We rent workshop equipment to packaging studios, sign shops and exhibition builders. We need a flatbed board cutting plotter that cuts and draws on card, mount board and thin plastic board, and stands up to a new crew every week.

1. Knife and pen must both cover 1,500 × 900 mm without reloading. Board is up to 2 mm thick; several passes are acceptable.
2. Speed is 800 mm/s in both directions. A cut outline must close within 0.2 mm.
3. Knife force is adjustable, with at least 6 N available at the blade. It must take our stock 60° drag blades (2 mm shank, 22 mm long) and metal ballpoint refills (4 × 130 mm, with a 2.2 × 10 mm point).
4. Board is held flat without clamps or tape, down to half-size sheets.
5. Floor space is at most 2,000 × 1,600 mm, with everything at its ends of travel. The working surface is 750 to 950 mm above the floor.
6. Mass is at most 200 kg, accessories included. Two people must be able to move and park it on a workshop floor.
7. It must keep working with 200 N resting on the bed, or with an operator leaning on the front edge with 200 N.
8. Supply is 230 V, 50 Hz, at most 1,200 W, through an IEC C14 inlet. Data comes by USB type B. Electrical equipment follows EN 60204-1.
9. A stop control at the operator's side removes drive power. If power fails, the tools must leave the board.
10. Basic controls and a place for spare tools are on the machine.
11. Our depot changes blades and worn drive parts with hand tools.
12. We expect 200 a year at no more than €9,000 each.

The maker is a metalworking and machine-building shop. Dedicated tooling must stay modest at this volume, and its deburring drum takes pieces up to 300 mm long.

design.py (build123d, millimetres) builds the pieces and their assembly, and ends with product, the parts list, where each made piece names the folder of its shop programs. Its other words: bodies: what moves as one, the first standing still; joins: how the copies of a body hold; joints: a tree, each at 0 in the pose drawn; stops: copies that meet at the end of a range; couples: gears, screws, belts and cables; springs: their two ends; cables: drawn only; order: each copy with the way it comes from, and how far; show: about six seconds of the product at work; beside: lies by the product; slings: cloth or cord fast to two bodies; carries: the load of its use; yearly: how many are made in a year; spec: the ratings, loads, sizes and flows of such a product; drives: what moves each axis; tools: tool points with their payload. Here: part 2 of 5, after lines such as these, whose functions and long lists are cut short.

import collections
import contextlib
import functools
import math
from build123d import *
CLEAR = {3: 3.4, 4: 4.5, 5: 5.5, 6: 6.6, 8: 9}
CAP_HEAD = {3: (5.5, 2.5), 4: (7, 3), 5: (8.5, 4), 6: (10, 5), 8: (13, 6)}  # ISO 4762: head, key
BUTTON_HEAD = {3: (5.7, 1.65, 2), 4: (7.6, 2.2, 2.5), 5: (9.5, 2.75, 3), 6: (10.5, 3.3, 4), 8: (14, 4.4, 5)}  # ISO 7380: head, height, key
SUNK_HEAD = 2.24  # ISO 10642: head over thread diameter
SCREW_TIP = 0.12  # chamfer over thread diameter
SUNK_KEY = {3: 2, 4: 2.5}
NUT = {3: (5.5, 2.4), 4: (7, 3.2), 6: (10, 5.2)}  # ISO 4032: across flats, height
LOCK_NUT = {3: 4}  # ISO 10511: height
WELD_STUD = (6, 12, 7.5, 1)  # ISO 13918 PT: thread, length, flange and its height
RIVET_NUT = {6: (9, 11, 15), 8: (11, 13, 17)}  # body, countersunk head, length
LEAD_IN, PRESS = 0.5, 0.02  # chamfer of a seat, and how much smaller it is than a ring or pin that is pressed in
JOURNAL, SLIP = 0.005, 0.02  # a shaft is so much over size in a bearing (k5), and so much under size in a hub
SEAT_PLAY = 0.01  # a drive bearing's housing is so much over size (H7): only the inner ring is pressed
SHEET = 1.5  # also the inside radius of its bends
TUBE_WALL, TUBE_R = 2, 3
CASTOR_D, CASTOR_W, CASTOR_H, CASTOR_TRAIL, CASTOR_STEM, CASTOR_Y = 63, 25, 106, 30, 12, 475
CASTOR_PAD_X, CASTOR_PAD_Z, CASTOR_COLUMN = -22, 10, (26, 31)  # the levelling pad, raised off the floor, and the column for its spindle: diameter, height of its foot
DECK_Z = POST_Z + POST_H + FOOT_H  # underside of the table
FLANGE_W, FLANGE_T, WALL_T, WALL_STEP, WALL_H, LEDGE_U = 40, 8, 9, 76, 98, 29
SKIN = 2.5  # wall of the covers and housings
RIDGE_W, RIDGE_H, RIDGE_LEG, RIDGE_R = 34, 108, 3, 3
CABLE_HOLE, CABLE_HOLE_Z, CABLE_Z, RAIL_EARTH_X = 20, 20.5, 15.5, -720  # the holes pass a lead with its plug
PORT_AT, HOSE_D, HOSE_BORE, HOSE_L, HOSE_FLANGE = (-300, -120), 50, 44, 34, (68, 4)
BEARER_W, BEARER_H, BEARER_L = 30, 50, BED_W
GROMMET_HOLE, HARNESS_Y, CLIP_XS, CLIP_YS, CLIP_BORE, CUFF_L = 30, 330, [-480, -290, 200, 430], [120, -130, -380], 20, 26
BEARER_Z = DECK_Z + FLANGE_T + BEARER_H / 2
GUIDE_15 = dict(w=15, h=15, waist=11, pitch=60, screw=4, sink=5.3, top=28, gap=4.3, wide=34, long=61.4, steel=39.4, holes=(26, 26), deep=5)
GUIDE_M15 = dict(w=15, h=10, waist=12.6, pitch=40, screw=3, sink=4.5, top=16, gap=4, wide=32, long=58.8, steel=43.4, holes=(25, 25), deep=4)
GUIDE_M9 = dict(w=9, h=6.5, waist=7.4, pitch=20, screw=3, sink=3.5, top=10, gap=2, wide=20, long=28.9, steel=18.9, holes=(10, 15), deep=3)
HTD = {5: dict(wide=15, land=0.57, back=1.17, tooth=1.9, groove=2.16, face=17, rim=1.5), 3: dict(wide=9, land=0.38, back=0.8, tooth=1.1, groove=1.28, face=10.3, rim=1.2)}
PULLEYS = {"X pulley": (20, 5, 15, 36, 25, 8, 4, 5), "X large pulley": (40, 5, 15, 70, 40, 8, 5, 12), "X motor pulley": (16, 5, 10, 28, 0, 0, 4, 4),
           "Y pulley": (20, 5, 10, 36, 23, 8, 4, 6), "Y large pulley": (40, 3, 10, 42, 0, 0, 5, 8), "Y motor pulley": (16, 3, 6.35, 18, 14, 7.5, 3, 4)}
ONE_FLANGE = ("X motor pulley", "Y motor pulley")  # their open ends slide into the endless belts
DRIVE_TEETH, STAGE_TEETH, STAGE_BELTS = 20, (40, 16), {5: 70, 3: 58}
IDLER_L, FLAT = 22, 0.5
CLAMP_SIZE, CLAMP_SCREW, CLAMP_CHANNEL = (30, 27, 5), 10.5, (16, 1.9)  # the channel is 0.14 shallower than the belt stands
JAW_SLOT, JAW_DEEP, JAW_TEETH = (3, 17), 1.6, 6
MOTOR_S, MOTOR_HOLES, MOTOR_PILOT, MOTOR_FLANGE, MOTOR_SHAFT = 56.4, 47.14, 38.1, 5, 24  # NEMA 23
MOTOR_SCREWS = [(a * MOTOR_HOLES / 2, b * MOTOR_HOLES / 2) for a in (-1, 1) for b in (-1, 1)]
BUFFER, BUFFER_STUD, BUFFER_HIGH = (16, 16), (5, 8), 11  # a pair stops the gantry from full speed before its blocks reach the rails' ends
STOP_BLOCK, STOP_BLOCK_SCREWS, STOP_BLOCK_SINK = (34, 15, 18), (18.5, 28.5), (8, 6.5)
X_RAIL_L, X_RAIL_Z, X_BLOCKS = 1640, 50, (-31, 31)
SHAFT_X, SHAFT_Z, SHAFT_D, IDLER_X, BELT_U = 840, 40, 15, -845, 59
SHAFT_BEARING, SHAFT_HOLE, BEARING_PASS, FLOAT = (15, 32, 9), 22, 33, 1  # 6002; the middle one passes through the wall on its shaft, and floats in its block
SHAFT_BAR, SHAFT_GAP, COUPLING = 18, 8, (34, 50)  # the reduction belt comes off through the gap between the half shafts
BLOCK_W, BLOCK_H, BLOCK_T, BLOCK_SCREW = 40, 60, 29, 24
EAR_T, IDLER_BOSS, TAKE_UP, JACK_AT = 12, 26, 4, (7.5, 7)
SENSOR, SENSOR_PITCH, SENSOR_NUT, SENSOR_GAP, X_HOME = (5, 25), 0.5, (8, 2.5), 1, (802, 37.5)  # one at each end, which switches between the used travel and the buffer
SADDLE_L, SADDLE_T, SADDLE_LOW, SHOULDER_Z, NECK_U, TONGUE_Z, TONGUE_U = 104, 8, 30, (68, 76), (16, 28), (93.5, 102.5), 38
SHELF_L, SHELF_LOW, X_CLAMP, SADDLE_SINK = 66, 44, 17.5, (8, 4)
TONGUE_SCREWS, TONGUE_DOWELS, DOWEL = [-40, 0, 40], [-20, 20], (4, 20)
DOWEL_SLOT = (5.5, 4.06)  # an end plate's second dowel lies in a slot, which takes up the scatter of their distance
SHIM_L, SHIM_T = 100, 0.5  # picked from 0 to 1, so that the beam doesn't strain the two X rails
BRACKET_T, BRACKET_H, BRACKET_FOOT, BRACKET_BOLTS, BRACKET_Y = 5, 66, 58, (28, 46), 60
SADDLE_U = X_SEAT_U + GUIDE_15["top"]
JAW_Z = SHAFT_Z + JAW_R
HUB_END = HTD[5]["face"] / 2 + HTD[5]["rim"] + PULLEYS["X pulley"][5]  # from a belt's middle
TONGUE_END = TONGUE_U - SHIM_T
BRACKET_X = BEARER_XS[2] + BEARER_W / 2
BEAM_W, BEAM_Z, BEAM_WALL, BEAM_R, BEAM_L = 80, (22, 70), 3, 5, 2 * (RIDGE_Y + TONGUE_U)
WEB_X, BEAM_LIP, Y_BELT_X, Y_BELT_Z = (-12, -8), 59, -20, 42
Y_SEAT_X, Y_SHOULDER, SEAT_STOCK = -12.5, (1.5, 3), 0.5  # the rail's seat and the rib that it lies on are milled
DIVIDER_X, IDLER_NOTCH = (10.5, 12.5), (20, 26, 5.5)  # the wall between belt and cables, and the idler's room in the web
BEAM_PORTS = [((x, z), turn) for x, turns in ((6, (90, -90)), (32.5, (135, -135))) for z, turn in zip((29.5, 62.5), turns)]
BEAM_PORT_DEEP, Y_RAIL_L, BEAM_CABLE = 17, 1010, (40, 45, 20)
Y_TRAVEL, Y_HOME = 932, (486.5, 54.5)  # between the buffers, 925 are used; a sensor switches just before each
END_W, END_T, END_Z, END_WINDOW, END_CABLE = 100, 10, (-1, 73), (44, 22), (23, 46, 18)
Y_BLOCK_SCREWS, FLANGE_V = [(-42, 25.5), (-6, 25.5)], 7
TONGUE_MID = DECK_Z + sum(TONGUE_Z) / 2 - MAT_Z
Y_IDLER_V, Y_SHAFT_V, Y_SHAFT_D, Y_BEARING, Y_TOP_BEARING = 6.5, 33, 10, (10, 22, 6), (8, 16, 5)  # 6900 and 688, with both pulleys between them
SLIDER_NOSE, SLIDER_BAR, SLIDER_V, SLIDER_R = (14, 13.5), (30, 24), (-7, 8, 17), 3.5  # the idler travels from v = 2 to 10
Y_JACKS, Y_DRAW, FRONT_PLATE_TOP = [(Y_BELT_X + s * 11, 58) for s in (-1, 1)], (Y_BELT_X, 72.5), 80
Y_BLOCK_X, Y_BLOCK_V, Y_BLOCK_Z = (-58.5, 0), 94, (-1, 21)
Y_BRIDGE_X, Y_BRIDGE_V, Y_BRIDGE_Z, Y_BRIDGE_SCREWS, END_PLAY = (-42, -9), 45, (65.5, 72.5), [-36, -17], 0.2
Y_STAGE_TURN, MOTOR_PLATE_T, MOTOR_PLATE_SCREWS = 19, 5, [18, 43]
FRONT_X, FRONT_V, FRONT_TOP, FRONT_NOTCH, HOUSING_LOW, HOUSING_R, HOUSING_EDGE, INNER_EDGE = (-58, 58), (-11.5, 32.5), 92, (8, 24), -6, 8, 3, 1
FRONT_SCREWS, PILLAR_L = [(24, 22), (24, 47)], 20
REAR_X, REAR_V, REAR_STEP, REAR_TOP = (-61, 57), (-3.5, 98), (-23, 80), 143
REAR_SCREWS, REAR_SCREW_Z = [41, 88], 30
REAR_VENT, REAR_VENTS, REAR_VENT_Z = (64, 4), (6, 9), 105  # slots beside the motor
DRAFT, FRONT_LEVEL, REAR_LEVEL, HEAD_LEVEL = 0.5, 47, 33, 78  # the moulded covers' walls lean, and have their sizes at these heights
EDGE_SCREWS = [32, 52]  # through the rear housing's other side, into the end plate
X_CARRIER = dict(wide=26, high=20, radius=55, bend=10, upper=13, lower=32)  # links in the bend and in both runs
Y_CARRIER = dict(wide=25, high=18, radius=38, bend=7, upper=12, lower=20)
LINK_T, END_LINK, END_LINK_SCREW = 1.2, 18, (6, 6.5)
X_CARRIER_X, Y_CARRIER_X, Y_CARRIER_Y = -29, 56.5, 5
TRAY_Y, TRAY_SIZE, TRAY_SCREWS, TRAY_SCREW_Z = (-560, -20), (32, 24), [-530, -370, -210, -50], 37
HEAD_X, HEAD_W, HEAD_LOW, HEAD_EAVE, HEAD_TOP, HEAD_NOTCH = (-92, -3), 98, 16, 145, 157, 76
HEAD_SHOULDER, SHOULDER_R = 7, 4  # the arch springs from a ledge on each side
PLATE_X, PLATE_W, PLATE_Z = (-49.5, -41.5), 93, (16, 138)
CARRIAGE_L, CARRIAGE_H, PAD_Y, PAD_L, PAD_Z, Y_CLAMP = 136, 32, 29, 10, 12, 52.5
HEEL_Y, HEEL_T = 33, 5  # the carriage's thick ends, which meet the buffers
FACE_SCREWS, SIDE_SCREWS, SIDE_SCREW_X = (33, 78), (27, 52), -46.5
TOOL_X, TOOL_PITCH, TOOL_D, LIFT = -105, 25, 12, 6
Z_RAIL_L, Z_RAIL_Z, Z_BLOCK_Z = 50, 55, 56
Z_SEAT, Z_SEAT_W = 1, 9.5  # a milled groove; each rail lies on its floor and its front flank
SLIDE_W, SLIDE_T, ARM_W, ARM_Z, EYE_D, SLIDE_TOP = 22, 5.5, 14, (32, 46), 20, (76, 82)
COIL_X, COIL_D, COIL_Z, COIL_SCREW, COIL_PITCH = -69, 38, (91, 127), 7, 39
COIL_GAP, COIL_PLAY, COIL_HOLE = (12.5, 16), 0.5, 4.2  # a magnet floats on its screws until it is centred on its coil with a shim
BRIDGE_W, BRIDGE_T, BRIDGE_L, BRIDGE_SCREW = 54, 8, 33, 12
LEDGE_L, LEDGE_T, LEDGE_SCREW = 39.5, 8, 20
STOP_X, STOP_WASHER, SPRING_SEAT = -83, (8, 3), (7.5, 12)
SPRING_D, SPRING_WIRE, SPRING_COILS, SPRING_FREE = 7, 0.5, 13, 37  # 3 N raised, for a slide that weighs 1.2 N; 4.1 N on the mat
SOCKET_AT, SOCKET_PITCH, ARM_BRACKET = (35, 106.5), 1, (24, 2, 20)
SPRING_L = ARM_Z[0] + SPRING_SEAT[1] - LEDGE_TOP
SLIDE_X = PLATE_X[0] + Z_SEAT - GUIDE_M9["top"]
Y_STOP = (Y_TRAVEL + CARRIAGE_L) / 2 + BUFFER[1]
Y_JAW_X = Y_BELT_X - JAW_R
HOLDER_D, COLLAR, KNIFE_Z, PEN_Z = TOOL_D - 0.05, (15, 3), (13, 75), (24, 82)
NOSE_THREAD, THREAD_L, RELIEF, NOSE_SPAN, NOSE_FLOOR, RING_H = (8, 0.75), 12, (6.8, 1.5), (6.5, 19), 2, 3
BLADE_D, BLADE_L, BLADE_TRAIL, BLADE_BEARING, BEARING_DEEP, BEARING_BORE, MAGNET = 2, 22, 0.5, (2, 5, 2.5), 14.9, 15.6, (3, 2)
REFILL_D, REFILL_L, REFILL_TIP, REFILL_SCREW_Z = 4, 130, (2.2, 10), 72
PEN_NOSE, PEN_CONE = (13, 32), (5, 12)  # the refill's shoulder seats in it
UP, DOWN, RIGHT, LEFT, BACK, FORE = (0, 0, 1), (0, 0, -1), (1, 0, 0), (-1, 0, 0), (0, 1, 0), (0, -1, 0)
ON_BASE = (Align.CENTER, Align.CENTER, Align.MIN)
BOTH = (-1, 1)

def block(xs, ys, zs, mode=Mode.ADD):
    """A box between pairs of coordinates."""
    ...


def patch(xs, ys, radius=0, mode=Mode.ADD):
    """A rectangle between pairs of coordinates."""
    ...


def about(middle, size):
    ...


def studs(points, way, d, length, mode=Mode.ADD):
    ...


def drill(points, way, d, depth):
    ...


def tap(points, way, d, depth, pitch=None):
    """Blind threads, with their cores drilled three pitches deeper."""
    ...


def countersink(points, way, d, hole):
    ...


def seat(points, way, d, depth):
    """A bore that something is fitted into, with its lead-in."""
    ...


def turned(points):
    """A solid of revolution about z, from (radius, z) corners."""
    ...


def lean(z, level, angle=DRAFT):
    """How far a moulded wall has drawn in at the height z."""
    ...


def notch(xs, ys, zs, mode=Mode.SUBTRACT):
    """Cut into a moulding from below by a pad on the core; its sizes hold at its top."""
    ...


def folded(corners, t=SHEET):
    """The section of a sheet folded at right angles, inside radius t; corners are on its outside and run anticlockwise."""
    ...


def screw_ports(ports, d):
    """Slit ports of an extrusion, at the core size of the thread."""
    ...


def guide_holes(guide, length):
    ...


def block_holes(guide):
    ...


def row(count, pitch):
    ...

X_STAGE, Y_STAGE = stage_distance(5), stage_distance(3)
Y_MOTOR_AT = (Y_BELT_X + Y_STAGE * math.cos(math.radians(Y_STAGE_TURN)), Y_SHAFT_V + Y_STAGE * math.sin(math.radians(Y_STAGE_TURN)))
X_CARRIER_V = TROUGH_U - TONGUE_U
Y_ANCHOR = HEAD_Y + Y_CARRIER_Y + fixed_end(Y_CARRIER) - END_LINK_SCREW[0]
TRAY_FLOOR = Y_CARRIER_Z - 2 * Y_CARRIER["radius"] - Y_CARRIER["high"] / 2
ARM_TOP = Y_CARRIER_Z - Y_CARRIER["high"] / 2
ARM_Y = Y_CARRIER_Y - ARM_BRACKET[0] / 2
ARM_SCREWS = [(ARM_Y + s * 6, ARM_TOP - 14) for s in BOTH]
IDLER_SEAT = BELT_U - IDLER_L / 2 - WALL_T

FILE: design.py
def make_idler_bracket():
    """Slides on the wall in its slots; the jack screw bears on the end of the X rail."""
    with BuildPart() as bracket:
        with BuildSketch(Plane.XZ):
            RectangleRounded(BLOCK_W, BLOCK_H, 4)
            with Locations(*[(0, s * BLOCK_SCREW) for s in BOTH]):
                SlotCenterToCenter(2 * TAKE_UP, CLEAR[5], mode=Mode.SUBTRACT)
        extrude(amount=-EAR_T)
        block(about(0, BLOCK_W), (EAR_T, IDLER_SEAT), about(0, IDLER_BOSS))
        tap([(0, IDLER_SEAT, 0)], FORE, 8, 16)
        drill([(-BLOCK_W / 2, *JACK_AT)], RIGHT, 5, BLOCK_W)
        for s in BOTH:
            drill([(s * BLOCK_W / 2, *JACK_AT)], (-s, 0, 0), CLEAR[5], 14)
    return bracket.part


def make_motor_bracket():
    """Bolted to the motor bearer; the motor slides in its slots, and the shaft's middle bearing stands on it."""
    shaft = SHAFT_X - BRACKET_X
    with BuildPart() as bracket:
        extrude(folded([(0, BRACKET_FOOT), (0, 0), (shaft + BLOCK_W / 2 + 2, 0)], BRACKET_T), BRACKET_H / 2, both=True)
        with BuildSketch(Plane.XZ):
            with Locations((shaft - X_STAGE, 0)):
                SlotCenterToCenter(TAKE_UP, MOTOR_PILOT + 0.3)
                with Locations(*MOTOR_SCREWS):
                    SlotCenterToCenter(TAKE_UP, CLEAR[4])
        extrude(amount=-BRACKET_T, mode=Mode.SUBTRACT)
        drill([(shaft, 0, 0)], BACK, SHAFT_HOLE, BRACKET_T)
        drill([(shaft, 0, s * BLOCK_SCREW) for s in BOTH], BACK, 5, BRACKET_T)
        drill([(0, y, BEARER_Z - DECK_Z - SHAFT_Z) for y in BRACKET_BOLTS], RIGHT, CLEAR[6], BRACKET_T)
    return bracket.part


def jaw_teeth(middle):
    """Places of the belt teeth under two clamps at plus and minus middle."""
    return [s * middle + t for s in BOTH for t in row(JAW_TEETH, 5)]


SADDLE_SCREWS = [(x + a, X_RAIL_Z + b) for x in X_BLOCKS for a, b in block_holes(GUIDE_15)]


def make_saddle():
    """Rides on two X blocks, grips the belt's upper run and reaches out through the slot; in the side rails' u and z."""
    outer, shelf = SADDLE_U + SADDLE_T, BELT_U + CLAMP_SIZE[1] / 2
    with BuildPart() as saddle:
        with BuildSketch(Plane.YZ):
            Polygon((SADDLE_U, SADDLE_LOW), (outer, SADDLE_LOW), (outer, SHOULDER_Z[1]), (NECK_U[1], SHOULDER_Z[1]), (NECK_U[1], TONGUE_Z[0]), (TONGUE_END, TONGUE_Z[0]),
                    (TONGUE_END, TONGUE_Z[1]), (NECK_U[0], TONGUE_Z[1]), (NECK_U[0], SHOULDER_Z[0]), (SADDLE_U, SHOULDER_Z[0]), align=None)
        extrude(amount=SADDLE_L / 2, both=True)
        block(about(0, SHELF_L), (outer, shelf), (SHELF_LOW, JAW_Z))
        with BuildSketch(Plane.XY.offset(JAW_Z)):
            with Locations(*[(x, BELT_U) for x in [0, *jaw_teeth(X_CLAMP)]]):
                SlotOverall(JAW_SLOT[1], JAW_SLOT[0], rotation=90)
        extrude(amount=-JAW_DEEP, mode=Mode.SUBTRACT)
        drill([(a * X_CLAMP, BELT_U + b * CLAMP_SCREW, JAW_Z) for a in BOTH for b in BOTH], DOWN, 3, JAW_Z - SHELF_LOW)
        drill([(x, outer, z) for x, z in SADDLE_SCREWS], FORE, CLEAR[4], SADDLE_T)
        drill([(x, outer, z) for x, z in SADDLE_SCREWS], FORE, *SADDLE_SINK)
        tap([(x, TONGUE_END, sum(TONGUE_Z) / 2) for x in TONGUE_SCREWS], FORE, 4, 12)
        seat([(x, TONGUE_END, sum(TONGUE_Z) / 2) for x in TONGUE_DOWELS], FORE, DOWEL[0] - PRESS, TONGUE_END - NECK_U[0])
    return saddle.part


def make_stop_block():
    """Stands on z = 0; its buffer is screwed into the face x = 0."""
    long, wide, high = STOP_BLOCK
    with BuildPart() as stop:
        block((0, long), about(0, wide), (0, high))
        tap([(0, 0, BUFFER_HIGH)], RIGHT, BUFFER_STUD[0], BUFFER_STUD[1] + 1)
        drill([(x, 0, high) for x in STOP_BLOCK_SCREWS], DOWN, CLEAR[4], high)
        drill([(x, 0, high) for x in STOP_BLOCK_SCREWS], DOWN, *STOP_BLOCK_SINK)
    return stop.part


def make_shim():
    with BuildPart() as shim:
        with BuildSketch():
            RectangleRounded(SHIM_L, TONGUE_Z[1] - TONGUE_Z[0], 1)
        extrude(amount=SHIM_T)
        drill([(x, 0) for x in TONGUE_SCREWS + TONGUE_DOWELS], UP, CLEAR[4], SHIM_T)
    return shim.part


def make_belt_clamp():
    """Bridges the belt and seats on the jaw at both sides of it."""
    with BuildPart() as clamp:
        with BuildSketch():
            RectangleRounded(*CLAMP_SIZE[:2], 2)
        extrude(amount=CLAMP_SIZE[2])
        block(about(0, CLAMP_SIZE[0]), about(0, CLAMP_CHANNEL[0]), (0, CLAMP_CHANNEL[1]), Mode.SUBTRACT)
        drill([(0, s * CLAMP_SCREW) for s in BOTH], UP, CLEAR[3], CLAMP_SIZE[2])
    return clamp.part


# ==== Gantry

Y_SEAT_Z = about(Y_BELT_Z, GUIDE_M15["w"])


def beam_section(stock=0):
    """An open channel in front for the rail and the belt's working run; behind it a cell for the return run, and one for the cables."""
    half, (low, top) = BEAM_W / 2, BEAM_Z
    with BuildSketch() as section:
        patch((-half, half), BEAM_Z)
        fillet(section.vertices().group_by(Axis.Y)[-1], BEAM_R)
        fillet(section.vertices().group_by(Axis.Y)[0], 1)
        patch((BEAM_WALL - half, WEB_X[0]), (low + BEAM_WALL, top - BEAM_WALL), 2, Mode.SUBTRACT)
        patch((-half - 1, WEB_X[0] - 5), (low + BEAM_WALL, BEAM_LIP), mode=Mode.SUBTRACT)
        patch((WEB_X[1], half - BEAM_WALL), (low + BEAM_WALL, top - BEAM_WALL), 2, Mode.SUBTRACT)
        patch((Y_SEAT_X - stock, WEB_X[0]), Y_SEAT_Z)
        patch((Y_SEAT_X - Y_SHOULDER[0], WEB_X[0]), (Y_SEAT_Z[0] - Y_SHOULDER[1], Y_SEAT_Z[0] + stock))
        patch(DIVIDER_X, BEAM_Z)
        for (x, z), _ in BEAM_PORTS:
            patch((x, half - BEAM_WALL) if x > half / 2 else (x - 3.5, DIVIDER_X[1]), (z, low + BEAM_WALL if z < Y_BELT_Z else top - BEAM_WALL))
        screw_ports(BEAM_PORTS, 5)
    return section.sketch


def make_beam():
    web, sensors = WEB_X[1] - Y_SEAT_X, [(s * Y_HOME[0], Y_HOME[1]) for s in BOTH]
    with BuildPart() as beam:
        extrude(Plane.XZ * beam_section(), BEAM_L / 2, both=True)
        with BuildSketch(Plane.YZ.offset(WEB_X[1])):
            patch(about(-BEAM_L / 2, 2 * IDLER_NOTCH[0]), about(Y_BELT_Z, IDLER_NOTCH[1]), IDLER_NOTCH[2])
        extrude(amount=-web - Y_SHOULDER[0], mode=Mode.SUBTRACT)
        drill([(Y_SEAT_X, y, Y_BELT_Z) for y in guide_holes(GUIDE_M15, Y_RAIL_L)], RIGHT, 3, web)
        drill([(Y_SEAT_X, s * (Y_STOP + y), Y_BELT_Z) for y in STOP_BLOCK_SCREWS for s in BOTH], RIGHT, 4, web)
        drill([(Y_SEAT_X, *at) for at in sensors], RIGHT, SENSOR[0], web)
        drill([(BEAM_W / 2, *at) for at in sensors], LEFT, SENSOR[0] + 1, BEAM_W / 2 - DIVIDER_X[0])
        drill([(BEAM_W / 2, *BEAM_CABLE[:2])], LEFT, BEAM_CABLE[2], BEAM_WALL)
        drill([(BEAM_W / 2, y, TRAY_SCREW_Z) for y in TRAY_SCREWS], LEFT, 3, BEAM_WALL)
        for end in BOTH:
            drill([(x, end * BEAM_L / 2, z) for (x, z), _ in BEAM_PORTS], (0, -end, 0), 5, BEAM_PORT_DEEP)
    return beam.part


def end_plate(edge, top):
    """Joins the beam to a saddle's tongue; lies between y = 0 and its thickness, and reaches to x = edge(z)."""
    low = END_Z[0]
    with BuildPart() as plate:
        with BuildSketch(Plane.XZ) as outline:
            Polygon((-END_W / 2, low), (edge(low), low), (edge(top), top), (-END_W / 2, top), align=None)
            fillet(outline.vertices(), 3)
            patch(about(Y_BELT_X, END_WINDOW[0]), about(Y_BELT_Z, END_WINDOW[1]), 4, Mode.SUBTRACT)
        extrude(amount=-END_T)
        drill([(x, 0, z) for (x, z), _ in BEAM_PORTS], BACK, CLEAR[5], END_T)
        drill([(x, 0, TONGUE_MID) for x in TONGUE_SCREWS], BACK, CLEAR[4], END_T)
    return plate.part


def dowel_seats(y, way):
    """A reamed hole places an end plate, and a slot clocks it; both have their lead-in on the face at y."""
    hole, slot = [(x, y, TONGUE_MID) for x in TONGUE_DOWELS]
    seat([hole], way, DOWEL[0], END_T)
    for wider, depth, taper in ((0, END_T, 0), (2 * LEAD_IN, LEAD_IN, 45)):
        with BuildSketch(Plane(slot, RIGHT, way)) as mouth:
            SlotOverall(DOWEL_SLOT[0] + wider, DOWEL_SLOT[1] + wider)
        extrude(mouth.sketch, depth, taper=taper, mode=Mode.SUBTRACT)


SLIDER_Z = Y_BELT_Z + IDLER_L / 2


def make_front_end_plate():
    with BuildPart() as plate:
        add(end_plate(lambda z: END_W / 2, FRONT_PLATE_TOP))
        with BuildSketch(Plane.XZ):  # guides the idler bracket's nose, and passes the head of its bolt
            patch(about(Y_BELT_X, SLIDER_NOSE[0] + 0.4), (SLIDER_Z - IDLER_L - 8, SLIDER_Z + SLIDER_NOSE[1] + 0.2), SLIDER_R)
        extrude(amount=-END_T, mode=Mode.SUBTRACT)
        drill([(x, 0, z) for x, z in [*FRONT_SCREWS, Y_DRAW]], BACK, 4, END_T)
        dowel_seats(0, BACK)
    return plate.part


def make_rear_end_plate():
    with BuildPart() as plate:
        add(end_plate(lambda z: REAR_X[1] - SKIN - lean(z, REAR_LEVEL), END_Z[1]))  # on the housing's wall
        with BuildSketch(Plane.XZ):  # the step that the bearing bridge lies on
            patch((-END_W, Y_BRIDGE_X[1] + 4.5), (Y_BRIDGE_Z[0], END_Z[1] + 10), 4)
        extrude(amount=-END_T, mode=Mode.SUBTRACT)
        drill([(x, END_T / 2, Y_BRIDGE_Z[0]) for x in Y_BRIDGE_SCREWS], DOWN, 4, Y_BRIDGE_Z[0] - Y_BELT_Z)
        drill([(x, 0, z) for x, z in Y_BLOCK_SCREWS], BACK, 4, END_T)
        tap([(REAR_X[1] - SKIN + 0.5, END_T / 2, z) for z in EDGE_SCREWS], LEFT, 4, 9.5)
        drill([(END_CABLE[0], 0, END_CABLE[1])], BACK, END_CABLE[2], END_T)
        tap([(x, END_T / 2, END_Z[1]) for x in MOTOR_PLATE_SCREWS], DOWN, 4, 9)
        dowel_seats(END_T, FORE)
    return plate.part


def make_y_idler_bracket():
    """The idler hangs under its nose, which slides in the front end plate."""
    tip, inner, outer = SLIDER_V
    with BuildPart() as bracket:
        with BuildSketch(Plane.XZ.offset(-inner)):
            patch(about(0, SLIDER_BAR[0]), (0, SLIDER_BAR[1]), 2)
        extrude(amount=inner - outer)
        with BuildSketch(Plane.XZ.offset(-tip)) as nose:
            patch(about(0, SLIDER_NOSE[0]), (0, SLIDER_NOSE[1]))
            fillet(nose.vertices().group_by(Axis.Y)[-1], SLIDER_R)
        extrude(amount=tip - inner)
        drill([(0, 0, 0)], UP, 8, SLIDER_NOSE[1])
        drill([(x - Y_BELT_X, inner, z - SLIDER_Z) for x, z in Y_JACKS], BACK, 4, outer - inner)
        drill([(0, inner, Y_DRAW[1] - SLIDER_Z)], BACK, CLEAR[4], outer - inner)
    return bracket.part


def make_y_bearing_block():
    """Carries the Y shaft's lower bearing, the X carrier's end and the rear housing."""
    (x0, x1), (low, top), waist = Y_BLOCK_X, Y_BLOCK_Z, Y_SHAFT_V + 18
    with BuildPart() as housing:
        with BuildSketch(Plane.XY.offset(low)) as outline:
            Polygon((x0, END_T), (x1, END_T), (x1, waist), (X_CARRIER_X, waist), (X_CARRIER_X, Y_BLOCK_V), (x0, Y_BLOCK_V), align=None)
            fillet([v for v in outline.vertices() if abs(v.Y - waist) < 1e-3], 8)
        extrude(amount=top - low)
        block((Y_BLOCK_SCREWS[0][0] - 6, x1), (END_T, END_T + FLANGE_V), (top, REAR_SCREW_Z))
        for v in REAR_SCREWS:
            block((x0, x0 + 8), about(v, 12), (top, REAR_SCREW_Z + 6))
        block(Y_BLOCK_X, (END_T, END_T + 5), (low, TONGUE_MID + 5), Mode.SUBTRACT)
        drill([(Y_BELT_X, Y_SHAFT_V, low)], UP, Y_BEARING[1] - 3, top - low)
        seat([(Y_BELT_X, Y_SHAFT_V, top)], DOWN, Y_BEARING[1] + SEAT_PLAY, Y_BEARING[2])
        drill([(x, END_T, z) for x, z in Y_BLOCK_SCREWS], BACK, CLEAR[4], FLANGE_V)
        drill([(x0, v, REAR_SCREW_Z) for v in REAR_SCREWS], RIGHT, 4, 8)
        tap([(X_CARRIER_X - END_LINK_SCREW[0], X_CARRIER_V + s * END_LINK_SCREW[1], top) for s in BOTH], DOWN, 3, 7)
    return housing.part


Y_TOP_Z = Y_BRIDGE_Z[0] + LEAD_IN  # underside of the upper bearing


def make_y_bearing_bridge():
    """Lies on the rear end plate and holds the Y shaft's upper bearing."""
    low, top = Y_BRIDGE_Z
    with BuildPart() as bridge:
        with BuildSketch(Plane.XY.offset(low)):
            patch(Y_BRIDGE_X, (0, Y_BRIDGE_V), 3)
        extrude(amount=top - low)
        drill([(Y_BELT_X, Y_SHAFT_V, low)], UP, Y_TOP_BEARING[1] - 2, top - low)
        seat([(Y_BELT_X, Y_SHAFT_V, low)], UP, Y_TOP_BEARING[1] + SEAT_PLAY, LEAD_IN + Y_TOP_BEARING[2] + END_PLAY)
        drill([(x, END_T / 2, low) for x in Y_BRIDGE_SCREWS], UP, CLEAR[4], top - low)
    return bridge.part


Y_COLLAR_D, Y_COLLAR_Z = 12.5, (Y_BLOCK_Z[1], Y_BELT_Z - HUB_END)
Y_SHAFT_Z = (Y_COLLAR_Z[0] - Y_BEARING[2] - LEAD_IN, Y_TOP_Z + Y_TOP_BEARING[2] + LEAD_IN)
Y_FLAT_Z = Y_COLLAR_Z[1] + 1


def y_shaft_ends():
    """From its top and from its bottom to the collar, on which the Y pulley rests."""
    (low, top), hub, collar = Y_SHAFT_Z, (Y_SHAFT_D - SLIP) / 2, Y_COLLAR_D / 2
    upper, lower = (Y_TOP_BEARING[0] + JOURNAL) / 2, (Y_BEARING[0] + JOURNAL) / 2
    return ([(upper - LEAD_IN, top), (upper, top - LEAD_IN), (upper, Y_TOP_Z), (hub, Y_TOP_Z), (hub, Y_COLLAR_Z[1]), (collar, Y_COLLAR_Z[1])],
            [(lower - LEAD_IN, low), (lower, low + LEAD_IN), (lower, Y_COLLAR_Z[0]), (collar, Y_COLLAR_Z[0])])


def make_y_shaft():
    r, (upper, lower) = Y_SHAFT_D / 2, y_shaft_ends()
    with BuildPart() as shaft:
        add(turned([(0, Y_SHAFT_Z[1]), *upper, *lower[::-1], (0, Y_SHAFT_Z[0])]))
        block((r - FLAT, r), (-r, r), (Y_FLAT_Z, Y_TOP_Z), Mode.SUBTRACT)
    return shaft.part


def make_y_motor_plate():
    """Slides on the rear end plate to tension the reduction belt."""
    x, v = Y_MOTOR_AT
    with BuildPart() as plate:
        with BuildSketch():
            patch(about(x, 60), (-0.5, v + 30), 3)
            with Locations(*[(x, END_T / 2) for x in MOTOR_PLATE_SCREWS]):
                SlotCenterToCenter(TAKE_UP, CLEAR[4], mode=Mode.SUBTRACT)
        extrude(amount=MOTOR_PLATE_T)
        drill([(x, v)], UP, MOTOR_PILOT + 0.4, MOTOR_PLATE_T)
        drill([(x + a, v + b) for a, b in MOTOR_SCREWS], UP, 4, MOTOR_PLATE_T)
    return plate.part


def hood(corners, vs, level, inset):
    """The body of an end housing, or with inset the room in it: an outline in x and z with rounded shoulders, between two v."""
    (x0, _), (x1, _) = corners[:2]
    with BuildPart() as body:
        with BuildSketch(Plane.XZ.offset(-vs[0] - inset)) as outline:
            Polygon(*[(x + lean(z, level) * (-1 if x == x1 else 1), z) for x, z in corners], align=None)
            fillet([v for v in outline.vertices() if v.Y > 0], HOUSING_R)
            if inset:
                offset(amount=-inset)
                below = HOUSING_LOW + inset
                Polygon(*[(x + s * (inset + lean(z, level)), z) for x, s, z in ((x0, 1, below), (x0, 1, HOUSING_LOW - 1), (x1, -1, HOUSING_LOW - 1), (x1, -1, below))], align=None)
        extrude(amount=vs[0] - vs[1] + 2 * inset)
        draft(body.faces().filter_by(Axis.Y), Plane.XY.offset(level), DRAFT)
        ends = [f for f in body.faces().filter_by(GeomType.PLANE) if abs(f.normal_at().Y) > 0.9]
        fillet([e for f in ends for e in f.edges() if e.center().Z > HOUSING_LOW + 0.1], INNER_EDGE if inset else HOUSING_EDGE)
    return body.part


RIDGE_ROOM = about(0, 2 * REAR_V[1]), (-RIDGE_H, FRONT_NOTCH[0]), (HOUSING_LOW, FRONT_NOTCH[1])
CARRIER_ROOM = (REAR_X[0] - 2, REAR_X[0] + SKIN + 1), about(X_CARRIER_V, X_CARRIER["wide"] + 2), (HOUSING_LOW, Y_BLOCK_Z[1] + X_CARRIER["high"] + 1)


def beam_mouth(vs):
    return about(0, BEAM_W + 2), (vs[0] - 2, 0), (HOUSING_LOW, BEAM_Z[1] + 1)


FRONT_NOTCHES = [beam_mouth(FRONT_V), RIDGE_ROOM]
REAR_NOTCHES = [beam_mouth(REAR_V), RIDGE_ROOM, CARRIER_ROOM]


def housing(corners, vs, level, notches):
    with BuildPart() as shell:
        add(hood(corners, vs, level, 0))
        add(hood(corners, vs, level, SKIN), mode=Mode.SUBTRACT)
        for room in notches:
            notch(*room)
    return shell.part


FRONT_OUTLINE = [(FRONT_X[0], HOUSING_LOW), (FRONT_X[1], HOUSING_LOW), (FRONT_X[1], FRONT_TOP), (FRONT_X[0], FRONT_TOP)]
REAR_OUTLINE = [(REAR_X[0], HOUSING_LOW), (REAR_X[1], HOUSING_LOW), (REAR_X[1], REAR_TOP), (REAR_STEP[0], REAR_TOP), REAR_STEP, (REAR_X[0], REAR_STEP[1])]


def front_moulding():
    """In the gantry's x and z, with y = -v."""
    return mirror(housing(FRONT_OUTLINE, FRONT_V, FRONT_LEVEL, FRONT_NOTCHES), Plane.XZ, mode=Mode.PRIVATE)


def make_front_housing():
    with BuildPart() as cover:
        add(front_moulding())
        drill([(x, -FRONT_V[1] - 1, z) for x, z in FRONT_SCREWS], BACK, CLEAR[4], SKIN + 2)
    return cover.part


def rear_moulding(vented=True):
    """Low over the reduction pulley, high over the motor."""
    with BuildPart() as cover:
        add(housing(REAR_OUTLINE, REAR_V, REAR_LEVEL, REAR_NOTCHES))
        if vented:
            with BuildSketch(Plane((REAR_X[1], Y_MOTOR_AT[1], REAR_VENT_Z), BACK, RIGHT)):
                with GridLocations(0, REAR_VENTS[1], 1, REAR_VENTS[0]):
                    SlotOverall(*REAR_VENT)
            extrude(amount=-2 * SKIN, mode=Mode.SUBTRACT)
    return cover.part


def make_rear_housing():
    with BuildPart() as cover:
        add(rear_moulding())
        drill([(REAR_X[0] - 1, v, REAR_SCREW_Z) for v in REAR_SCREWS], RIGHT, CLEAR[4], SKIN + 2)
        drill([(REAR_X[1] + 1, END_T / 2, z) for z in EDGE_SCREWS], LEFT, CLEAR[4], SKIN + 2)
    return cover.part


def make_carrier_shelf():
    """Holds the Y carrier's lower run behind the beam."""
    with BuildPart() as shelf:
        extrude(Plane.XZ * folded([(0, TRAY_SIZE[1]), (0, 0), (TRAY_SIZE[0], 0)]), TRAY_Y[0] - TRAY_Y[1])
        drill([(0, y - TRAY_Y[0], TRAY_SCREW_Z - TRAY_FLOOR + SHEET) for y in TRAY_SCREWS], RIGHT, CLEAR[3], SHEET)
        drill([(Y_CARRIER_X - BEAM_W / 2 + s * END_LINK_SCREW[1], Y_ANCHOR - TRAY_Y[0], 0) for s in BOTH], UP, CLEAR[3], SHEET)
    return shelf.part


# ==== Head: all in the gantry's x and z, about the head's middle in y

TOOL_YS = [TOOL_PITCH / 2, -TOOL_PITCH / 2]  # knife, pen
COIL_YS = [COIL_PITCH / 2, -COIL_PITCH / 2]
PADS = [(a * PAD_Y, Y_BELT_Z + b * PAD_Z) for a in BOTH for b in BOTH]
Z_RAIL_SCREWS = [Z_RAIL_Z + z for z in guide_holes(GUIDE_M9, Z_RAIL_L)]
Z_SEAT_YS = [y + (Z_SEAT_W - GUIDE_M9["w"]) / 2 for y in TOOL_YS]
CARRIAGE_BACK = Y_SEAT_X - GUIDE_M15["top"]
BRIDGE_Z, LEDGE_Z = COIL_Z[1] + BRIDGE_T / 2, PLATE_Z[0] + LEDGE_T / 2


def make_y_carriage():
    """Sits on the Y block; the belt passes between its four pads and is gripped at both its ends."""
    back = CARRIAGE_BACK
    with BuildPart() as carriage:
        block((Y_JAW_X, back + HEEL_T), about(0, CARRIAGE_L), about(Y_BELT_Z, CARRIAGE_H))
        block((back, back + HEEL_T), about(0, 2 * HEEL_Y), about(Y_BELT_Z, CARRIAGE_H), Mode.SUBTRACT)
        for y, z in PADS:
            block((PLATE_X[1], Y_JAW_X), about(y, PAD_L), about(z, CARRIAGE_H - 2 * PAD_Z))
        with BuildSketch(Plane.YZ.offset(Y_JAW_X)):
            with Locations(*[(y, Y_BELT_Z) for y in jaw_teeth(Y_CLAMP)]):
                SlotOverall(JAW_SLOT[1], JAW_SLOT[0], rotation=90)
            with Locations((0, Y_BELT_Z)):
                RectangleRounded(2 * Y_CLAMP - CLAMP_SIZE[0] - 2, 4 * PAD_Z - CARRIAGE_H, 1.5)
        extrude(amount=JAW_DEEP, mode=Mode.SUBTRACT)
        drill([(back, y, Y_BELT_Z + z) for y, z in block_holes(GUIDE_M15)], LEFT, CLEAR[3], back - Y_JAW_X)
        drill([(Y_JAW_X, a * Y_CLAMP, Y_BELT_Z + b * CLAMP_SCREW) for a in BOTH for b in BOTH], RIGHT, 3, back + HEEL_T - Y_JAW_X)
        drill([(back, y, z) for y, z in PADS], LEFT, 4, back - PLATE_X[1])
    return carriage.part


def between_walls(half, zs):
    """The corners of an outline whose sides lean as the head cover's do."""
    return [(s * (half - lean(zs[k], HEAD_LEVEL)), zs[k]) for s, k in ((-1, 0), (1, 0), (1, 1), (-1, 1))]


def make_head_plate():
    """Its edges lie on the cover's walls.."""
    x, t = PLATE_X[0], PLATE_X[1] - PLATE_X[0]
    with BuildPart() as plate:
        with BuildSketch(Plane.YZ.offset(x)) as outline:
            Polygon(*between_walls(PLATE_W / 2, PLATE_Z), align=None)
            fillet(outline.vertices(), 3)
            patch(about(8, 28), (COIL_Z[0], COIL_Z[1] - 6), 6, Mode.SUBTRACT)
        extrude(amount=t)
        with BuildSketch(Plane.YZ.offset(x)):
            with Locations(*[(y, Z_RAIL_Z) for y in Z_SEAT_YS]):
                SlotCenterToCenter(Z_RAIL_L, Z_SEAT_W, rotation=90)
        extrude(amount=Z_SEAT, mode=Mode.SUBTRACT)
        drill([(x, y, z) for y, z in PADS + [(s * BRIDGE_SCREW, BRIDGE_Z) for s in BOTH]], RIGHT, CLEAR[4], t)
        ledge = [(x + t, s * LEDGE_SCREW, LEDGE_Z) for s in BOTH]
        drill(ledge, LEFT, CLEAR[3], t)
        countersink(ledge, LEFT, 3 * SUNK_HEAD, CLEAR[3])
        drill([(x, y, z) for y, z in [(y, z) for y in TOOL_YS for z in Z_RAIL_SCREWS] + [(s * FACE_SCREWS[0], FACE_SCREWS[1]) for s in BOTH] + ARM_SCREWS], RIGHT, 3, t)
        drill([(x, *SOCKET_AT)], RIGHT, 8, t)
        for s in BOTH:
            tap([(SIDE_SCREW_X, s * (PLATE_W / 2 + 0.5), z) for z in SIDE_SCREWS], (0, -s, 0), 3, 7.5)
    return plate.part

def shelf_bar(length, t):
    with BuildPart() as bar:
        with BuildSketch() as outline:
            patch((-length, 0), about(0, BRIDGE_W))
            fillet(outline.vertices().group_by(Axis.X)[0], 4)
        extrude(amount=t)
    return bar.part


def make_coil_bridge():
    """Carries both voice coils."""
    with BuildPart() as bridge:
        add(shelf_bar(BRIDGE_L, BRIDGE_T))
        drill([(COIL_X - PLATE_X[0] + s * COIL_SCREW, y) for y in COIL_YS for s in BOTH], UP, COIL_HOLE, BRIDGE_T)
        tap([(0, s * BRIDGE_SCREW, BRIDGE_T / 2) for s in BOTH], LEFT, 4, 10)
    return bridge.part


def make_spring_ledge():
    """Carries the return springs and the stops."""
    with BuildPart() as ledge:
        add(shelf_bar(LEDGE_L, LEDGE_T))
        drill([(STOP_X - PLATE_X[0], y) for y in TOOL_YS], UP, 3, LEDGE_T)
        tap([(0, s * LEDGE_SCREW, LEDGE_T / 2) for s in BOTH], LEFT, 3, 10)
    return ledge.part


def make_tool_slide():
    """Pushed down by a voice coil in the outer of its top flange's two threads; its arm ends in the eye for a tool holder."""
    face = SLIDE_X - SLIDE_T
    with BuildPart() as slide:
        with BuildSketch(Plane.XY.offset(ARM_Z[0])) as arm:
            patch((TOOL_X, face), about(0, ARM_W))
            with Locations((TOOL_X, 0)):
                Circle(EYE_D / 2)
            patch((face, SLIDE_X), about(0, SLIDE_W))
            fillet([v for v in arm.vertices() if abs(abs(v.Y) - ARM_W / 2) < 1e-3], 3.3)
        extrude(amount=ARM_Z[1] - ARM_Z[0])
        block((face, SLIDE_X), about(0, SLIDE_W), (ARM_Z[1], SLIDE_TOP[1]))
        block((COIL_X - 8, SLIDE_X), about(0, SLIDE_W), SLIDE_TOP)
        drill([(TOOL_X, 0, ARM_Z[0])], UP, TOOL_D, ARM_Z[1] - ARM_Z[0])
        countersink([(TOOL_X, 0, ARM_Z[1])], DOWN, TOOL_D + 2 * LEAD_IN, TOOL_D)
        drill([(TOOL_X, -EYE_D / 2, sum(ARM_Z) / 2)], BACK, 3, EYE_D)
        drill([(STOP_X, 0, ARM_Z[0])], UP, *SPRING_SEAT)
        drill([(STOP_X, 0, ARM_Z[0])], UP, CLEAR[4], ARM_Z[1] - ARM_Z[0])
        drill([(COIL_X, s * (COIL_PITCH - TOOL_PITCH) / 2, SLIDE_TOP[1]) for s in BOTH], DOWN, 4, SLIDE_TOP[1] - SLIDE_TOP[0])
        drill([(SLIDE_X, y, Z_BLOCK_Z + z) for z, y in block_holes(GUIDE_M9)], LEFT, CLEAR[3], SLIDE_T)
    return slide.part


def make_return_spring():
    with BuildPart() as spring:
        Cylinder(SPRING_D / 2, SPRING_L, align=ON_BASE)
        Cylinder(SPRING_D / 2 - SPRING_WIRE, SPRING_L, align=ON_BASE, mode=Mode.SUBTRACT)
    return spring.part


def make_carrier_arm():
    """Reaches over the beam from the head plate to the Y carrier."""
    w, t, leg = ARM_BRACKET
    carrier = Y_CARRIER_X - PLATE_X[1]
    with BuildPart() as arm:
        extrude(Plane.XZ * folded([(carrier + Y_CARRIER["wide"] / 2, 0), (0, 0), (0, -leg)], t), w / 2, both=True)
        drill([(0, y - ARM_Y, z - ARM_TOP) for y, z in ARM_SCREWS], RIGHT, CLEAR[3], t)
        drill([(carrier + s * END_LINK_SCREW[1], w / 2 - END_LINK_SCREW[0], 0) for s in BOTH], DOWN, CLEAR[3], t)
    return arm.part


def head_body(inset):
    """The arched body of the head cover, or with inset the room in it."""
    half, rise = HEAD_W / 2, HEAD_TOP - HEAD_EAVE
    radius, eave = ((half - HEAD_SHOULDER) ** 2 + rise ** 2) / (2 * rise), HEAD_EAVE - inset
    with BuildPart() as body:
        with BuildSketch(Plane.YZ.offset(HEAD_X[0] + inset)) as outline:
            with Locations((0, HEAD_TOP - radius)):
                Circle(radius - inset)
            patch(about(0, HEAD_W), (eave, HEAD_TOP + 1), mode=Mode.INTERSECT)
            Polygon(*between_walls(half - inset, (HEAD_LOW - inset, eave)), align=None)
            corners = outline.vertices().filter_by_position(Axis.Y, eave - 0.1, eave + 0.1).sort_by(Axis.X)
            fillet([corners[0], corners[-1]], SHOULDER_R - inset)
            fillet([v for v in outline.vertices() if any((Vector(v) - Vector(c)).length < 1e-3 for c in corners[1:-1])], SHOULDER_R + inset)
        extrude(amount=HEAD_X[1] - HEAD_X[0] - 2 * inset)
        draft(body.faces().filter_by(Axis.X), Plane.XY.offset(HEAD_LEVEL), DRAFT)
        ends = [f for f in body.faces().filter_by(GeomType.PLANE) if abs(f.normal_at().X) > 0.9]
        fillet([e for f in ends for e in f.edges() if e.center().Z > HEAD_LOW + 0.1], INNER_EDGE if inset else HOUSING_EDGE)
    return body.part


BEAM_ROOM = (-BEAM_W / 2 - 0.5, BEAM_W), (-HEAD_W, HEAD_W), (HEAD_LOW, HEAD_NOTCH)
ARM_ROOM = (HEAD_X[1] - SKIN - 1, 0), (ARM_Y - ARM_BRACKET[0] / 2 - 1, SOCKET_AT[0] + 6), (HEAD_LOW, SOCKET_AT[1] + 6)
TOOL_ROOMS = [((HEAD_X[0] - 2, HEAD_X[0] + SKIN), about(y, ARM_W + 2), (HEAD_LOW, ARM_Z[1] + 2)) for y in TOOL_YS]
HEAD_NOTCHES = [BEAM_ROOM, ARM_ROOM, *TOOL_ROOMS]


def head_moulding():
    with BuildPart() as cover:
        add(head_body(0))
        add(head_body(SKIN), mode=Mode.SUBTRACT)
        for room in HEAD_NOTCHES:
            notch(*room)
    return cover.part


def make_head_cover():
    with BuildPart() as cover:
        add(head_moulding())
        drill([(HEAD_X[0] - 1, s * FACE_SCREWS[0], FACE_SCREWS[1]) for s in BOTH], RIGHT, CLEAR[3], SKIN + 2)
        drill([(SIDE_SCREW_X, -HEAD_W, z) for z in SIDE_SCREWS], BACK, CLEAR[3], 2 * HEAD_W)
    return cover.part


# ==== Tools: about their own axis, z up from the mat with the tool raised

def holder_top(top):
    """A holder's outline from its collar, which rests on the eye, up to its top."""
    r, (d, t), z = HOLDER_D / 2, COLLAR, ARM_Z[1]
    return [(r, z), (d / 2, z), (d / 2, z + t), (r, z + t), (r, top - 1), (r - 1, top)]


def knife_outline():
    r, thread, low = HOLDER_D / 2, NOSE_THREAD[0] / 2, KNIFE_Z[0]
    neck = low + THREAD_L
    return [(thread - LEAD_IN, low), (thread, low + LEAD_IN), (thread, neck), (RELIEF[0] / 2, neck), (RELIEF[0] / 2, neck + RELIEF[1]),
            (r - LEAD_IN, neck + RELIEF[1]), (r, neck + RELIEF[1] + LEAD_IN), *holder_top(KNIFE_Z[1])]


def make_knife_body():
    with BuildPart() as body:
        add(turned([(0, KNIFE_Z[0]), *knife_outline(), (0, KNIFE_Z[1])]))
        drill([(0, 0, KNIFE_Z[0])], UP, BLADE_BEARING[1] - PRESS / 2, BEARING_BORE)
        drill([(0, 0, KNIFE_Z[0])], UP, MAGNET[0] + 0.1, LIFT + BLADE_L + MAGNET[1] - KNIFE_Z[0])
    return body.part


def nose_outline():
    r, (low, top) = HOLDER_D / 2, NOSE_SPAN
    return [(r - 2, low), (r, low + 2), (r, top)]


def make_knife_nose():
    """Rides on the board; screwing it up or down sets how far the blade stands out."""
    low, top = NOSE_SPAN
    with BuildPart() as nose:
        add(turned([(0, low), *nose_outline(), (0, top)]))
        drill([(0, 0, top)], DOWN, NOSE_THREAD[0], top - low - NOSE_FLOOR - 1.5)
        drill([(0, 0, top)], DOWN, NOSE_THREAD[0] - NOSE_THREAD[1], top - low - NOSE_FLOOR)
        drill([(0, 0, low)], UP, BLADE_D + 0.4, NOSE_FLOOR)
    return nose.part


def make_lock_ring():
    with BuildPart() as ring:
        Cylinder(HOLDER_D / 2, RING_H, align=ON_BASE)
        Hole(NOSE_THREAD[0] / 2)
    return ring.part


def pen_outline():
    r, thread, low, shoulder = HOLDER_D / 2, NOSE_THREAD[0] / 2, PEN_Z[0], PEN_NOSE[1]
    neck = shoulder - RELIEF[1]
    return [(thread - LEAD_IN, low), (thread, low + LEAD_IN), (thread, neck), (RELIEF[0] / 2, neck), (RELIEF[0] / 2, shoulder), (r, shoulder), *holder_top(PEN_Z[1])]


def pen_nose_outline():
    r, (low, top) = HOLDER_D / 2, PEN_NOSE
    return [(PEN_CONE[0] / 2, low), (r, low + PEN_CONE[1]), (r, top)]


PEN_THREAD_Z, REFILL_SEAT = PEN_Z[0] - 1.5, LIFT + REFILL_TIP[1]


def make_pen_nose():
    """Screwed up against the holder's shoulder; it seats the refill at its height."""
    low, top = PEN_NOSE
    with BuildPart() as nose:
        add(turned([(0, low), *pen_nose_outline(), (0, top)]))
        drill([(0, 0, top)], DOWN, NOSE_THREAD[0], top - PEN_THREAD_Z)
        drill([(0, 0, top)], DOWN, NOSE_THREAD[0] - NOSE_THREAD[1], top - PEN_THREAD_Z + 1.5)
        drill([(0, 0, top)], DOWN, REFILL_D + 0.1, top - REFILL_SEAT)
        drill([(0, 0, low)], UP, REFILL_TIP[0] + 0.1, top - low)
    return nose.part


def make_pen_holder():
    with BuildPart() as holder:
        add(turned([(0, PEN_Z[0]), *pen_outline(), (0, PEN_Z[1])]))
        drill([(0, 0, PEN_Z[0])], UP, REFILL_D + 0.1, PEN_Z[1] - PEN_Z[0])
        drill([(0, -HOLDER_D / 2, REFILL_SCREW_Z)], BACK, 3, HOLDER_D / 2)
    return holder.part


# ==== Bought parts, to their catalogue sizes

def hexagon(z, across, height, mode=Mode.ADD):
    with BuildSketch() as section:
        RegularPolygon(across / 2, 6, major_radius=False)
    extrude(Plane.XY.offset(z) * section.sketch, height, mode=mode)


@functools.cache
def screw(kind, d, length):
    r, tip = d / 2, SCREW_TIP * d
    shank = [(0, -length), (r - tip, -length), (r, tip - length)]
    with BuildPart() as piece:
        if kind == "ISO4762":
            (head, key), top = CAP_HEAD[d], d
            add(turned([*shank, (r, 0), (head / 2, 0), (head / 2, 0.9 * d), (head / 2 - 0.1 * d, d), (0, d)]))
        elif kind == "ISO7380":
            head, top, key = BUTTON_HEAD[d]
            add(turned([*shank, (r, 0), (head / 2, 0), (head / 2, 0.15 * top), (0.43 * head, 0.55 * top), (0.3 * head, top), (0, top)]))
        elif kind == "ISO10642":
            top, key = 0, SUNK_KEY[d]
            add(turned([*shank, (r, r - r * SUNK_HEAD), (r * SUNK_HEAD, 0), (0, 0)]))
        else:
            top, key = 0, d / 2
            add(turned([*shank, (r, 0), (0, 0)]))
        hexagon(top, key, -0.4 * d, Mode.SUBTRACT)
    return piece.part


@functools.cache
def nut(d):
    with BuildPart() as piece:
        hexagon(0, *NUT[d])
        Hole(d / 2)
    return piece.part


@functools.cache
def lock_nut(d):
    with BuildPart() as piece:
        add(nut(d))
        studs([(0, 0, NUT[d][1])], UP, 0.9 * NUT[d][0], LOCK_NUT[d] - NUT[d][1])
        Hole(d / 2)
    return piece.part


def make_weld_stud():
    d, length, flange, high = WELD_STUD
    return turned([(0, 0), (flange / 2, 0), (flange / 2, high), (d / 2, high), (d / 2, length), (0, length)])


def make_coupling():
    """Slit along its length and drawn shut by four screws of its own; its middle is the origin."""
    d, length = COUPLING
    with BuildPart() as coupling:
        Cylinder(d / 2, length)
        Hole(SHAFT_D / 2)
        block((0, d), about(0, 1.5), about(0, length), Mode.SUBTRACT)
        heads = [(11.8, 5, z) for z in row(4, 12)]
        drill(heads, BACK, 9, d)
        studs(heads, BACK, CAP_HEAD[5][0], 5)
    return coupling.part


def make_cable_clip():
    """Its adhesive foot lies on z = 0; the bundle runs along x."""
    with BuildPart() as clip:
        Box(28, 28, 2, align=ON_BASE)
        Box(8, 6, BEARER_H / 2, align=ON_BASE)
        studs([(-4, 0, BEARER_H / 2)], RIGHT, CLIP_BORE + 3, 8)
        drill([(-4, 0, BEARER_H / 2)], RIGHT, CLIP_BORE, 8)
    return clip.part


def make_hose_cuff():
    """The end of the hose with its worm-drive clip."""
    with BuildPart() as cuff:
        Cylinder(HOSE_D / 2 + 3, CUFF_L, align=ON_BASE)
        studs([(0, 0, 7)], UP, HOSE_D + 7.5, 12)
        studs([(HOSE_D / 2 + 7, -10, 13)], BACK, 9, 20)
        Hole(HOSE_D / 2)
    return cuff.part


def make_sensor_nut():
    with BuildPart() as piece:
        hexagon(0, *SENSOR_NUT)
        Hole(SENSOR[0] / 2)
    return piece.part


@functools.cache
def sleeve(bore, d, length):
    with BuildPart() as piece:
        Cylinder(d / 2, length, align=ON_BASE)
        if bore:
            Hole(bore / 2)
    return piece.part


def rivet_nut(d):
    body, head, length = RIVET_NUT[d]
    return turned([(d / 2, -length), (body / 2, -length), (body / 2, (body - head) / 2), (head / 2, 0), (d / 2 + 0.3, 0), (d / 2 + 0.3, -4), (d / 2, -4)])


def pillar(d, length):
    """Hexagon spacer with a stud below z = 0 and a thread in its top."""
    with BuildPart() as piece:
        hexagon(0, NUT[d][0], length)
        studs([(0, 0, 0)], DOWN, d, 6)
        drill([(0, 0, length)], DOWN, d, 9)
    return piece.part


def make_dowel():
    r, length = DOWEL[0] / 2, DOWEL[1]
    return turned([(0, 0), (r - 0.4, 0), (r, 0.4), (r, length - 0.4), (r - 0.4, length), (0, length)])


def bearing_rings(bore, d, width):
    middle = bore + 0.32 * (d - bore)
    return sleeve(bore, middle, width), sleeve(middle + 0.2, d, width)


def blade_bearing_rings():
    (bore, d, w), track = BLADE_BEARING, 1.5
    inner = turned([(bore / 2, 0), (track, 0), (track, 0.9), (track + 0.5, 0.9), (track + 0.5, w - 0.9), (track, w - 0.9), (track, w), (bore / 2, w)])
    outer = turned([(d / 2, 0), (d / 2, w), (track + 0.1, w), (track + 0.1, w - 0.85), (track + 0.55, w - 0.85), (track + 0.55, 0.85), (track + 0.1, 0.85), (track + 0.1, 0)])
    return inner, outer


GROMMETS = {"Grommet": (GROMMET_HOLE, 24, TUBE_WALL), "Profile grommet": (CABLE_HOLE, 16, WALL_T), "Trough grommet": (CABLE_HOLE, 16, SKIN),
            "Beam grommet": (BEAM_CABLE[2], 15, BEAM_WALL), "Plate grommet": (END_CABLE[2], 14, END_T)}  # hole, bore, wall


def grommet(hole, bore, t):
    r, lip = hole / 2, 2.2
    return turned([(bore / 2, -t - lip), (r, -t - lip), (1.08 * r, -t), (r, -t), (r, 0), (1.2 * r, 0), (1.2 * r, lip), (bore / 2, lip)])


def make_castor_head():
    r = CASTOR_STEM / 2
    return turned([(0, -12), (19, -12), (22, -10), (22, -7), (18, -6), (22, -5), (22, -2), (20, 0), (r, 0), (r, 24), (r - 1, 25), (0, 25)])


def make_castor_fork():
    """Housing that trails toward +x, with the wheel's axle and a column for the levelling pad's spindle."""
    column, low = CASTOR_COLUMN
    axle, inner = CASTOR_D / 2 - CASTOR_H, CASTOR_W / 2 + 2
    with BuildPart() as fork:
        with BuildSketch(Plane.XZ):
            patch((-36, 48), (-21, -12.2))
            with Locations((CASTOR_TRAIL, axle)):
                Circle(11)
            make_hull()
        extrude(amount=inner + 2.5, both=True)
        block((-30, 60), (-inner, inner), (-CASTOR_H, -14.7), Mode.SUBTRACT)
        studs([(CASTOR_PAD_X, 0, low - CASTOR_H)], UP, column, CASTOR_H - low - 13)
        drill([(CASTOR_PAD_X, 0, low - CASTOR_H)], UP, 10.2, 45)
        studs([(CASTOR_TRAIL, -inner - 7, axle)], BACK, 8, 2 * inner + 14)
        for s in BOTH:
            studs([(CASTOR_TRAIL, s * (inner + 2.5), axle)], (0, s, 0), 14, 4)
    return fork.part


def make_castor_pad():
    """Levelling pad with its thumb wheel and spindle; it is screwed down to lift the wheel off the floor."""
    return turned([(0, 0), (18, 0), (18, 5), (8, 5), (8, 8), (19, 8), (19, 20), (5, 20), (5, 60), (0, 60)])


def make_castor_wheel():
    with BuildPart() as wheel:
        Cylinder(CASTOR_D / 2, CASTOR_W)
        fillet(wheel.edges().filter_by(GeomType.CIRCLE), 5)
        for s in BOTH:
            drill([(0, 0, s * CASTOR_W / 2)], (0, 0, -s), 0.68 * CASTOR_D, 5)
        Cylinder(9, CASTOR_W + 3.6)
        Hole(4.1)
    return wheel.part


def rail_bar(guide, length, play):
    w, n, h = guide["w"] / 2 + play, guide["waist"] / 2 + play, guide["h"]
    half = [(w, -play), (w, 0.45 * h), (n, 0.58 * h), (n, 0.68 * h), (w, 0.8 * h), (w, h + play)]
    with BuildPart() as bar:
        with BuildSketch(Plane.YZ):
            Polygon(*half, *[(-y, z) for y, z in half[::-1]], align=None)
        extrude(amount=length / 2, both=True)
    return bar.part


def guide_rail(guide, length):
    tops = [(x, 0, guide["h"]) for x in guide_holes(guide, length)]
    with BuildPart() as rail:
        add(rail_bar(guide, length, 0))
        drill(tops, DOWN, guide["screw"] + 0.5, guide["h"])
        drill(tops, DOWN, CAP_HEAD[guide["screw"]][0] + 0.5, guide["sink"])
    return rail.part


def guide_block(guide):
    with BuildPart() as carriage:
        block(about(0, guide["steel"]), about(0, guide["wide"]), (guide["gap"], guide["top"]))
        block(about(0, guide["long"]), about(0, guide["wide"] - 1), (guide["gap"], guide["top"] - 0.5))  # end caps with wipers
        add(rail_bar(guide, guide["long"], 0.1), mode=Mode.SUBTRACT)
        drill([(x, y, guide["top"]) for x, y in block_holes(guide)], DOWN, guide["screw"], guide["deep"])
    return carriage.part


def toothed_rim(teeth, pitch, flange, z, flanges=2):
    """Teeth on a flange, from z upward; a groove lies on +x."""
    form, r = HTD[pitch], teeth * pitch / (2 * math.pi) - HTD[pitch]["land"]
    with BuildSketch() as rim:
        Circle(r)
        with PolarLocations(r, teeth):
            SlotOverall(2 * form["groove"], 0.62 * pitch, mode=Mode.SUBTRACT)
    extrude(Plane.XY.offset(z + form["rim"]) * rim.sketch, form["face"])
    studs([(0, 0, z), (0, 0, z + form["rim"] + form["face"])][:flanges], UP, flange, form["rim"])


def set_screw_seat(name):
    """The height of a pulley's set screws, and the radius at which their threads end: in the hub, or else at the floor of a groove."""
    teeth, pitch, _, _, hub, hub_l, _, _ = PULLEYS[name]
    form = HTD[pitch]
    return (hub_l / 2, hub / 2) if hub else (form["rim"] + form["face"] / 2, teeth * pitch / (2 * math.pi) - form["land"] - form["groove"])


def pulley(name):
    """Its hub's end, or its first flange, lies on z = 0; set screws point along x and y."""
    teeth, pitch, bore, flange, hub, hub_l, set_screw, _ = PULLEYS[name]
    with BuildPart() as wheel:
        if hub:
            Cylinder(hub / 2, hub_l, align=ON_BASE)
        toothed_rim(teeth, pitch, flange, hub_l, 1 if name in ONE_FLANGE else 2)
        Hole(bore / 2)
        for way in (RIGHT, BACK):
            drill([(0, 0, set_screw_seat(name)[0])], way, set_screw, flange)
    return wheel.part


def make_idler():
    with BuildPart() as wheel:
        toothed_rim(DRIVE_TEETH, 5, PULLEYS["X pulley"][3], -IDLER_L / 2 + 1)
        Hole(6.1)
    return wheel.part


def belt_point(teeth, pitch, distance, s, h):
    """The point s along a belt, clockwise from where it leaves pulley 1, and h outside its pitch line."""
    r1, r2 = (n * pitch / (2 * math.pi) for n in teeth)
    lean = math.asin((r1 - r2) / distance)
    run, wrap = distance * math.cos(lean), r2 * (math.pi - 2 * lean)
    s %= 2 * run + wrap + r1 * (math.pi + 2 * lean)
    if s < run:
        return (r1 + h) * math.sin(lean) + s * math.cos(lean), (r1 + h) * math.cos(lean) - s * math.sin(lean)
    if s < run + wrap:
        turn = math.pi / 2 - lean - (s - run) / r2
        return distance + (r2 + h) * math.cos(turn), (r2 + h) * math.sin(turn)
    if (s := s - run - wrap) < run:
        return distance + (r2 + h) * math.sin(lean) - s * math.cos(lean), -(r2 + h) * math.cos(lean) - s * math.sin(lean)
    turn = lean - math.pi / 2 - (s - run) / r1
    return (r1 + h) * math.cos(turn), (r1 + h) * math.sin(turn)


def belt_phase(teeth, pitch, distance, groove):
    """With a groove of pulley 1 at that angle: where the belt's first tooth lies, and the angle of a groove of pulley 2."""
    r1, r2 = (n * pitch / (2 * math.pi) for n in teeth)
    lean = math.asin((r1 - r2) / distance)
    first = (math.pi / 2 - lean - math.radians(groove)) * r1 % pitch
    return first, math.degrees(math.pi / 2 - lean - (first - distance * math.cos(lean)) % pitch / r2)


def belt(teeth, pitch, distance, groove):
    """Round two pulleys on the x axis."""
    form, first = HTD[pitch], belt_phase(teeth, pitch, distance, groove)[0]
    r1, r2 = (n * pitch / (2 * math.pi) for n in teeth)
    lean = math.asin((r1 - r2) / distance)
    count = round((2 * distance * math.cos(lean) + math.pi * (r1 + r2) + 2 * lean * (r1 - r2)) / pitch)
    tooth = [(-0.3, 0), (-0.15, form["tooth"]), (0.15, form["tooth"]), (0.3, 0)]
    inside = [belt_point(teeth, pitch, distance, first + (k + u) * pitch, -form["land"] - h) for k in range(count) for u, h in tooth]
    r1, r2 = r1 + form["back"], r2 + form["back"]
    (x1, y1), (x2, y2) = (r1 * math.sin(lean), r1 * math.cos(lean)), (distance + r2 * math.sin(lean), r2 * math.cos(lean))
    with BuildLine() as back:
        Line((x1, y1), (x2, y2))
        ThreePointArc((x2, y2), (distance + r2, 0), (x2, -y2))
        Line((x2, -y2), (x1, -y1))
        ThreePointArc((x1, -y1), (-r1, 0), (x1, y1))
    return Solid.extrude(Face(back.wire(), [Wire.make_polygon(inside)]), (0, 0, form["wide"]))


def motor_slice(top, tall):
    """A length of a stepper's body, with room for the screw heads."""
    with BuildPart() as body:
        block(about(0, MOTOR_S), about(0, MOTOR_S), (top - tall, top))
        with Locations((0, 0, top - tall / 2)):
            with PolarLocations(MOTOR_HOLES / math.sqrt(2) + 5, 4, 45):
                Box(19.6, 9.6, tall, mode=Mode.SUBTRACT)
    return body.part
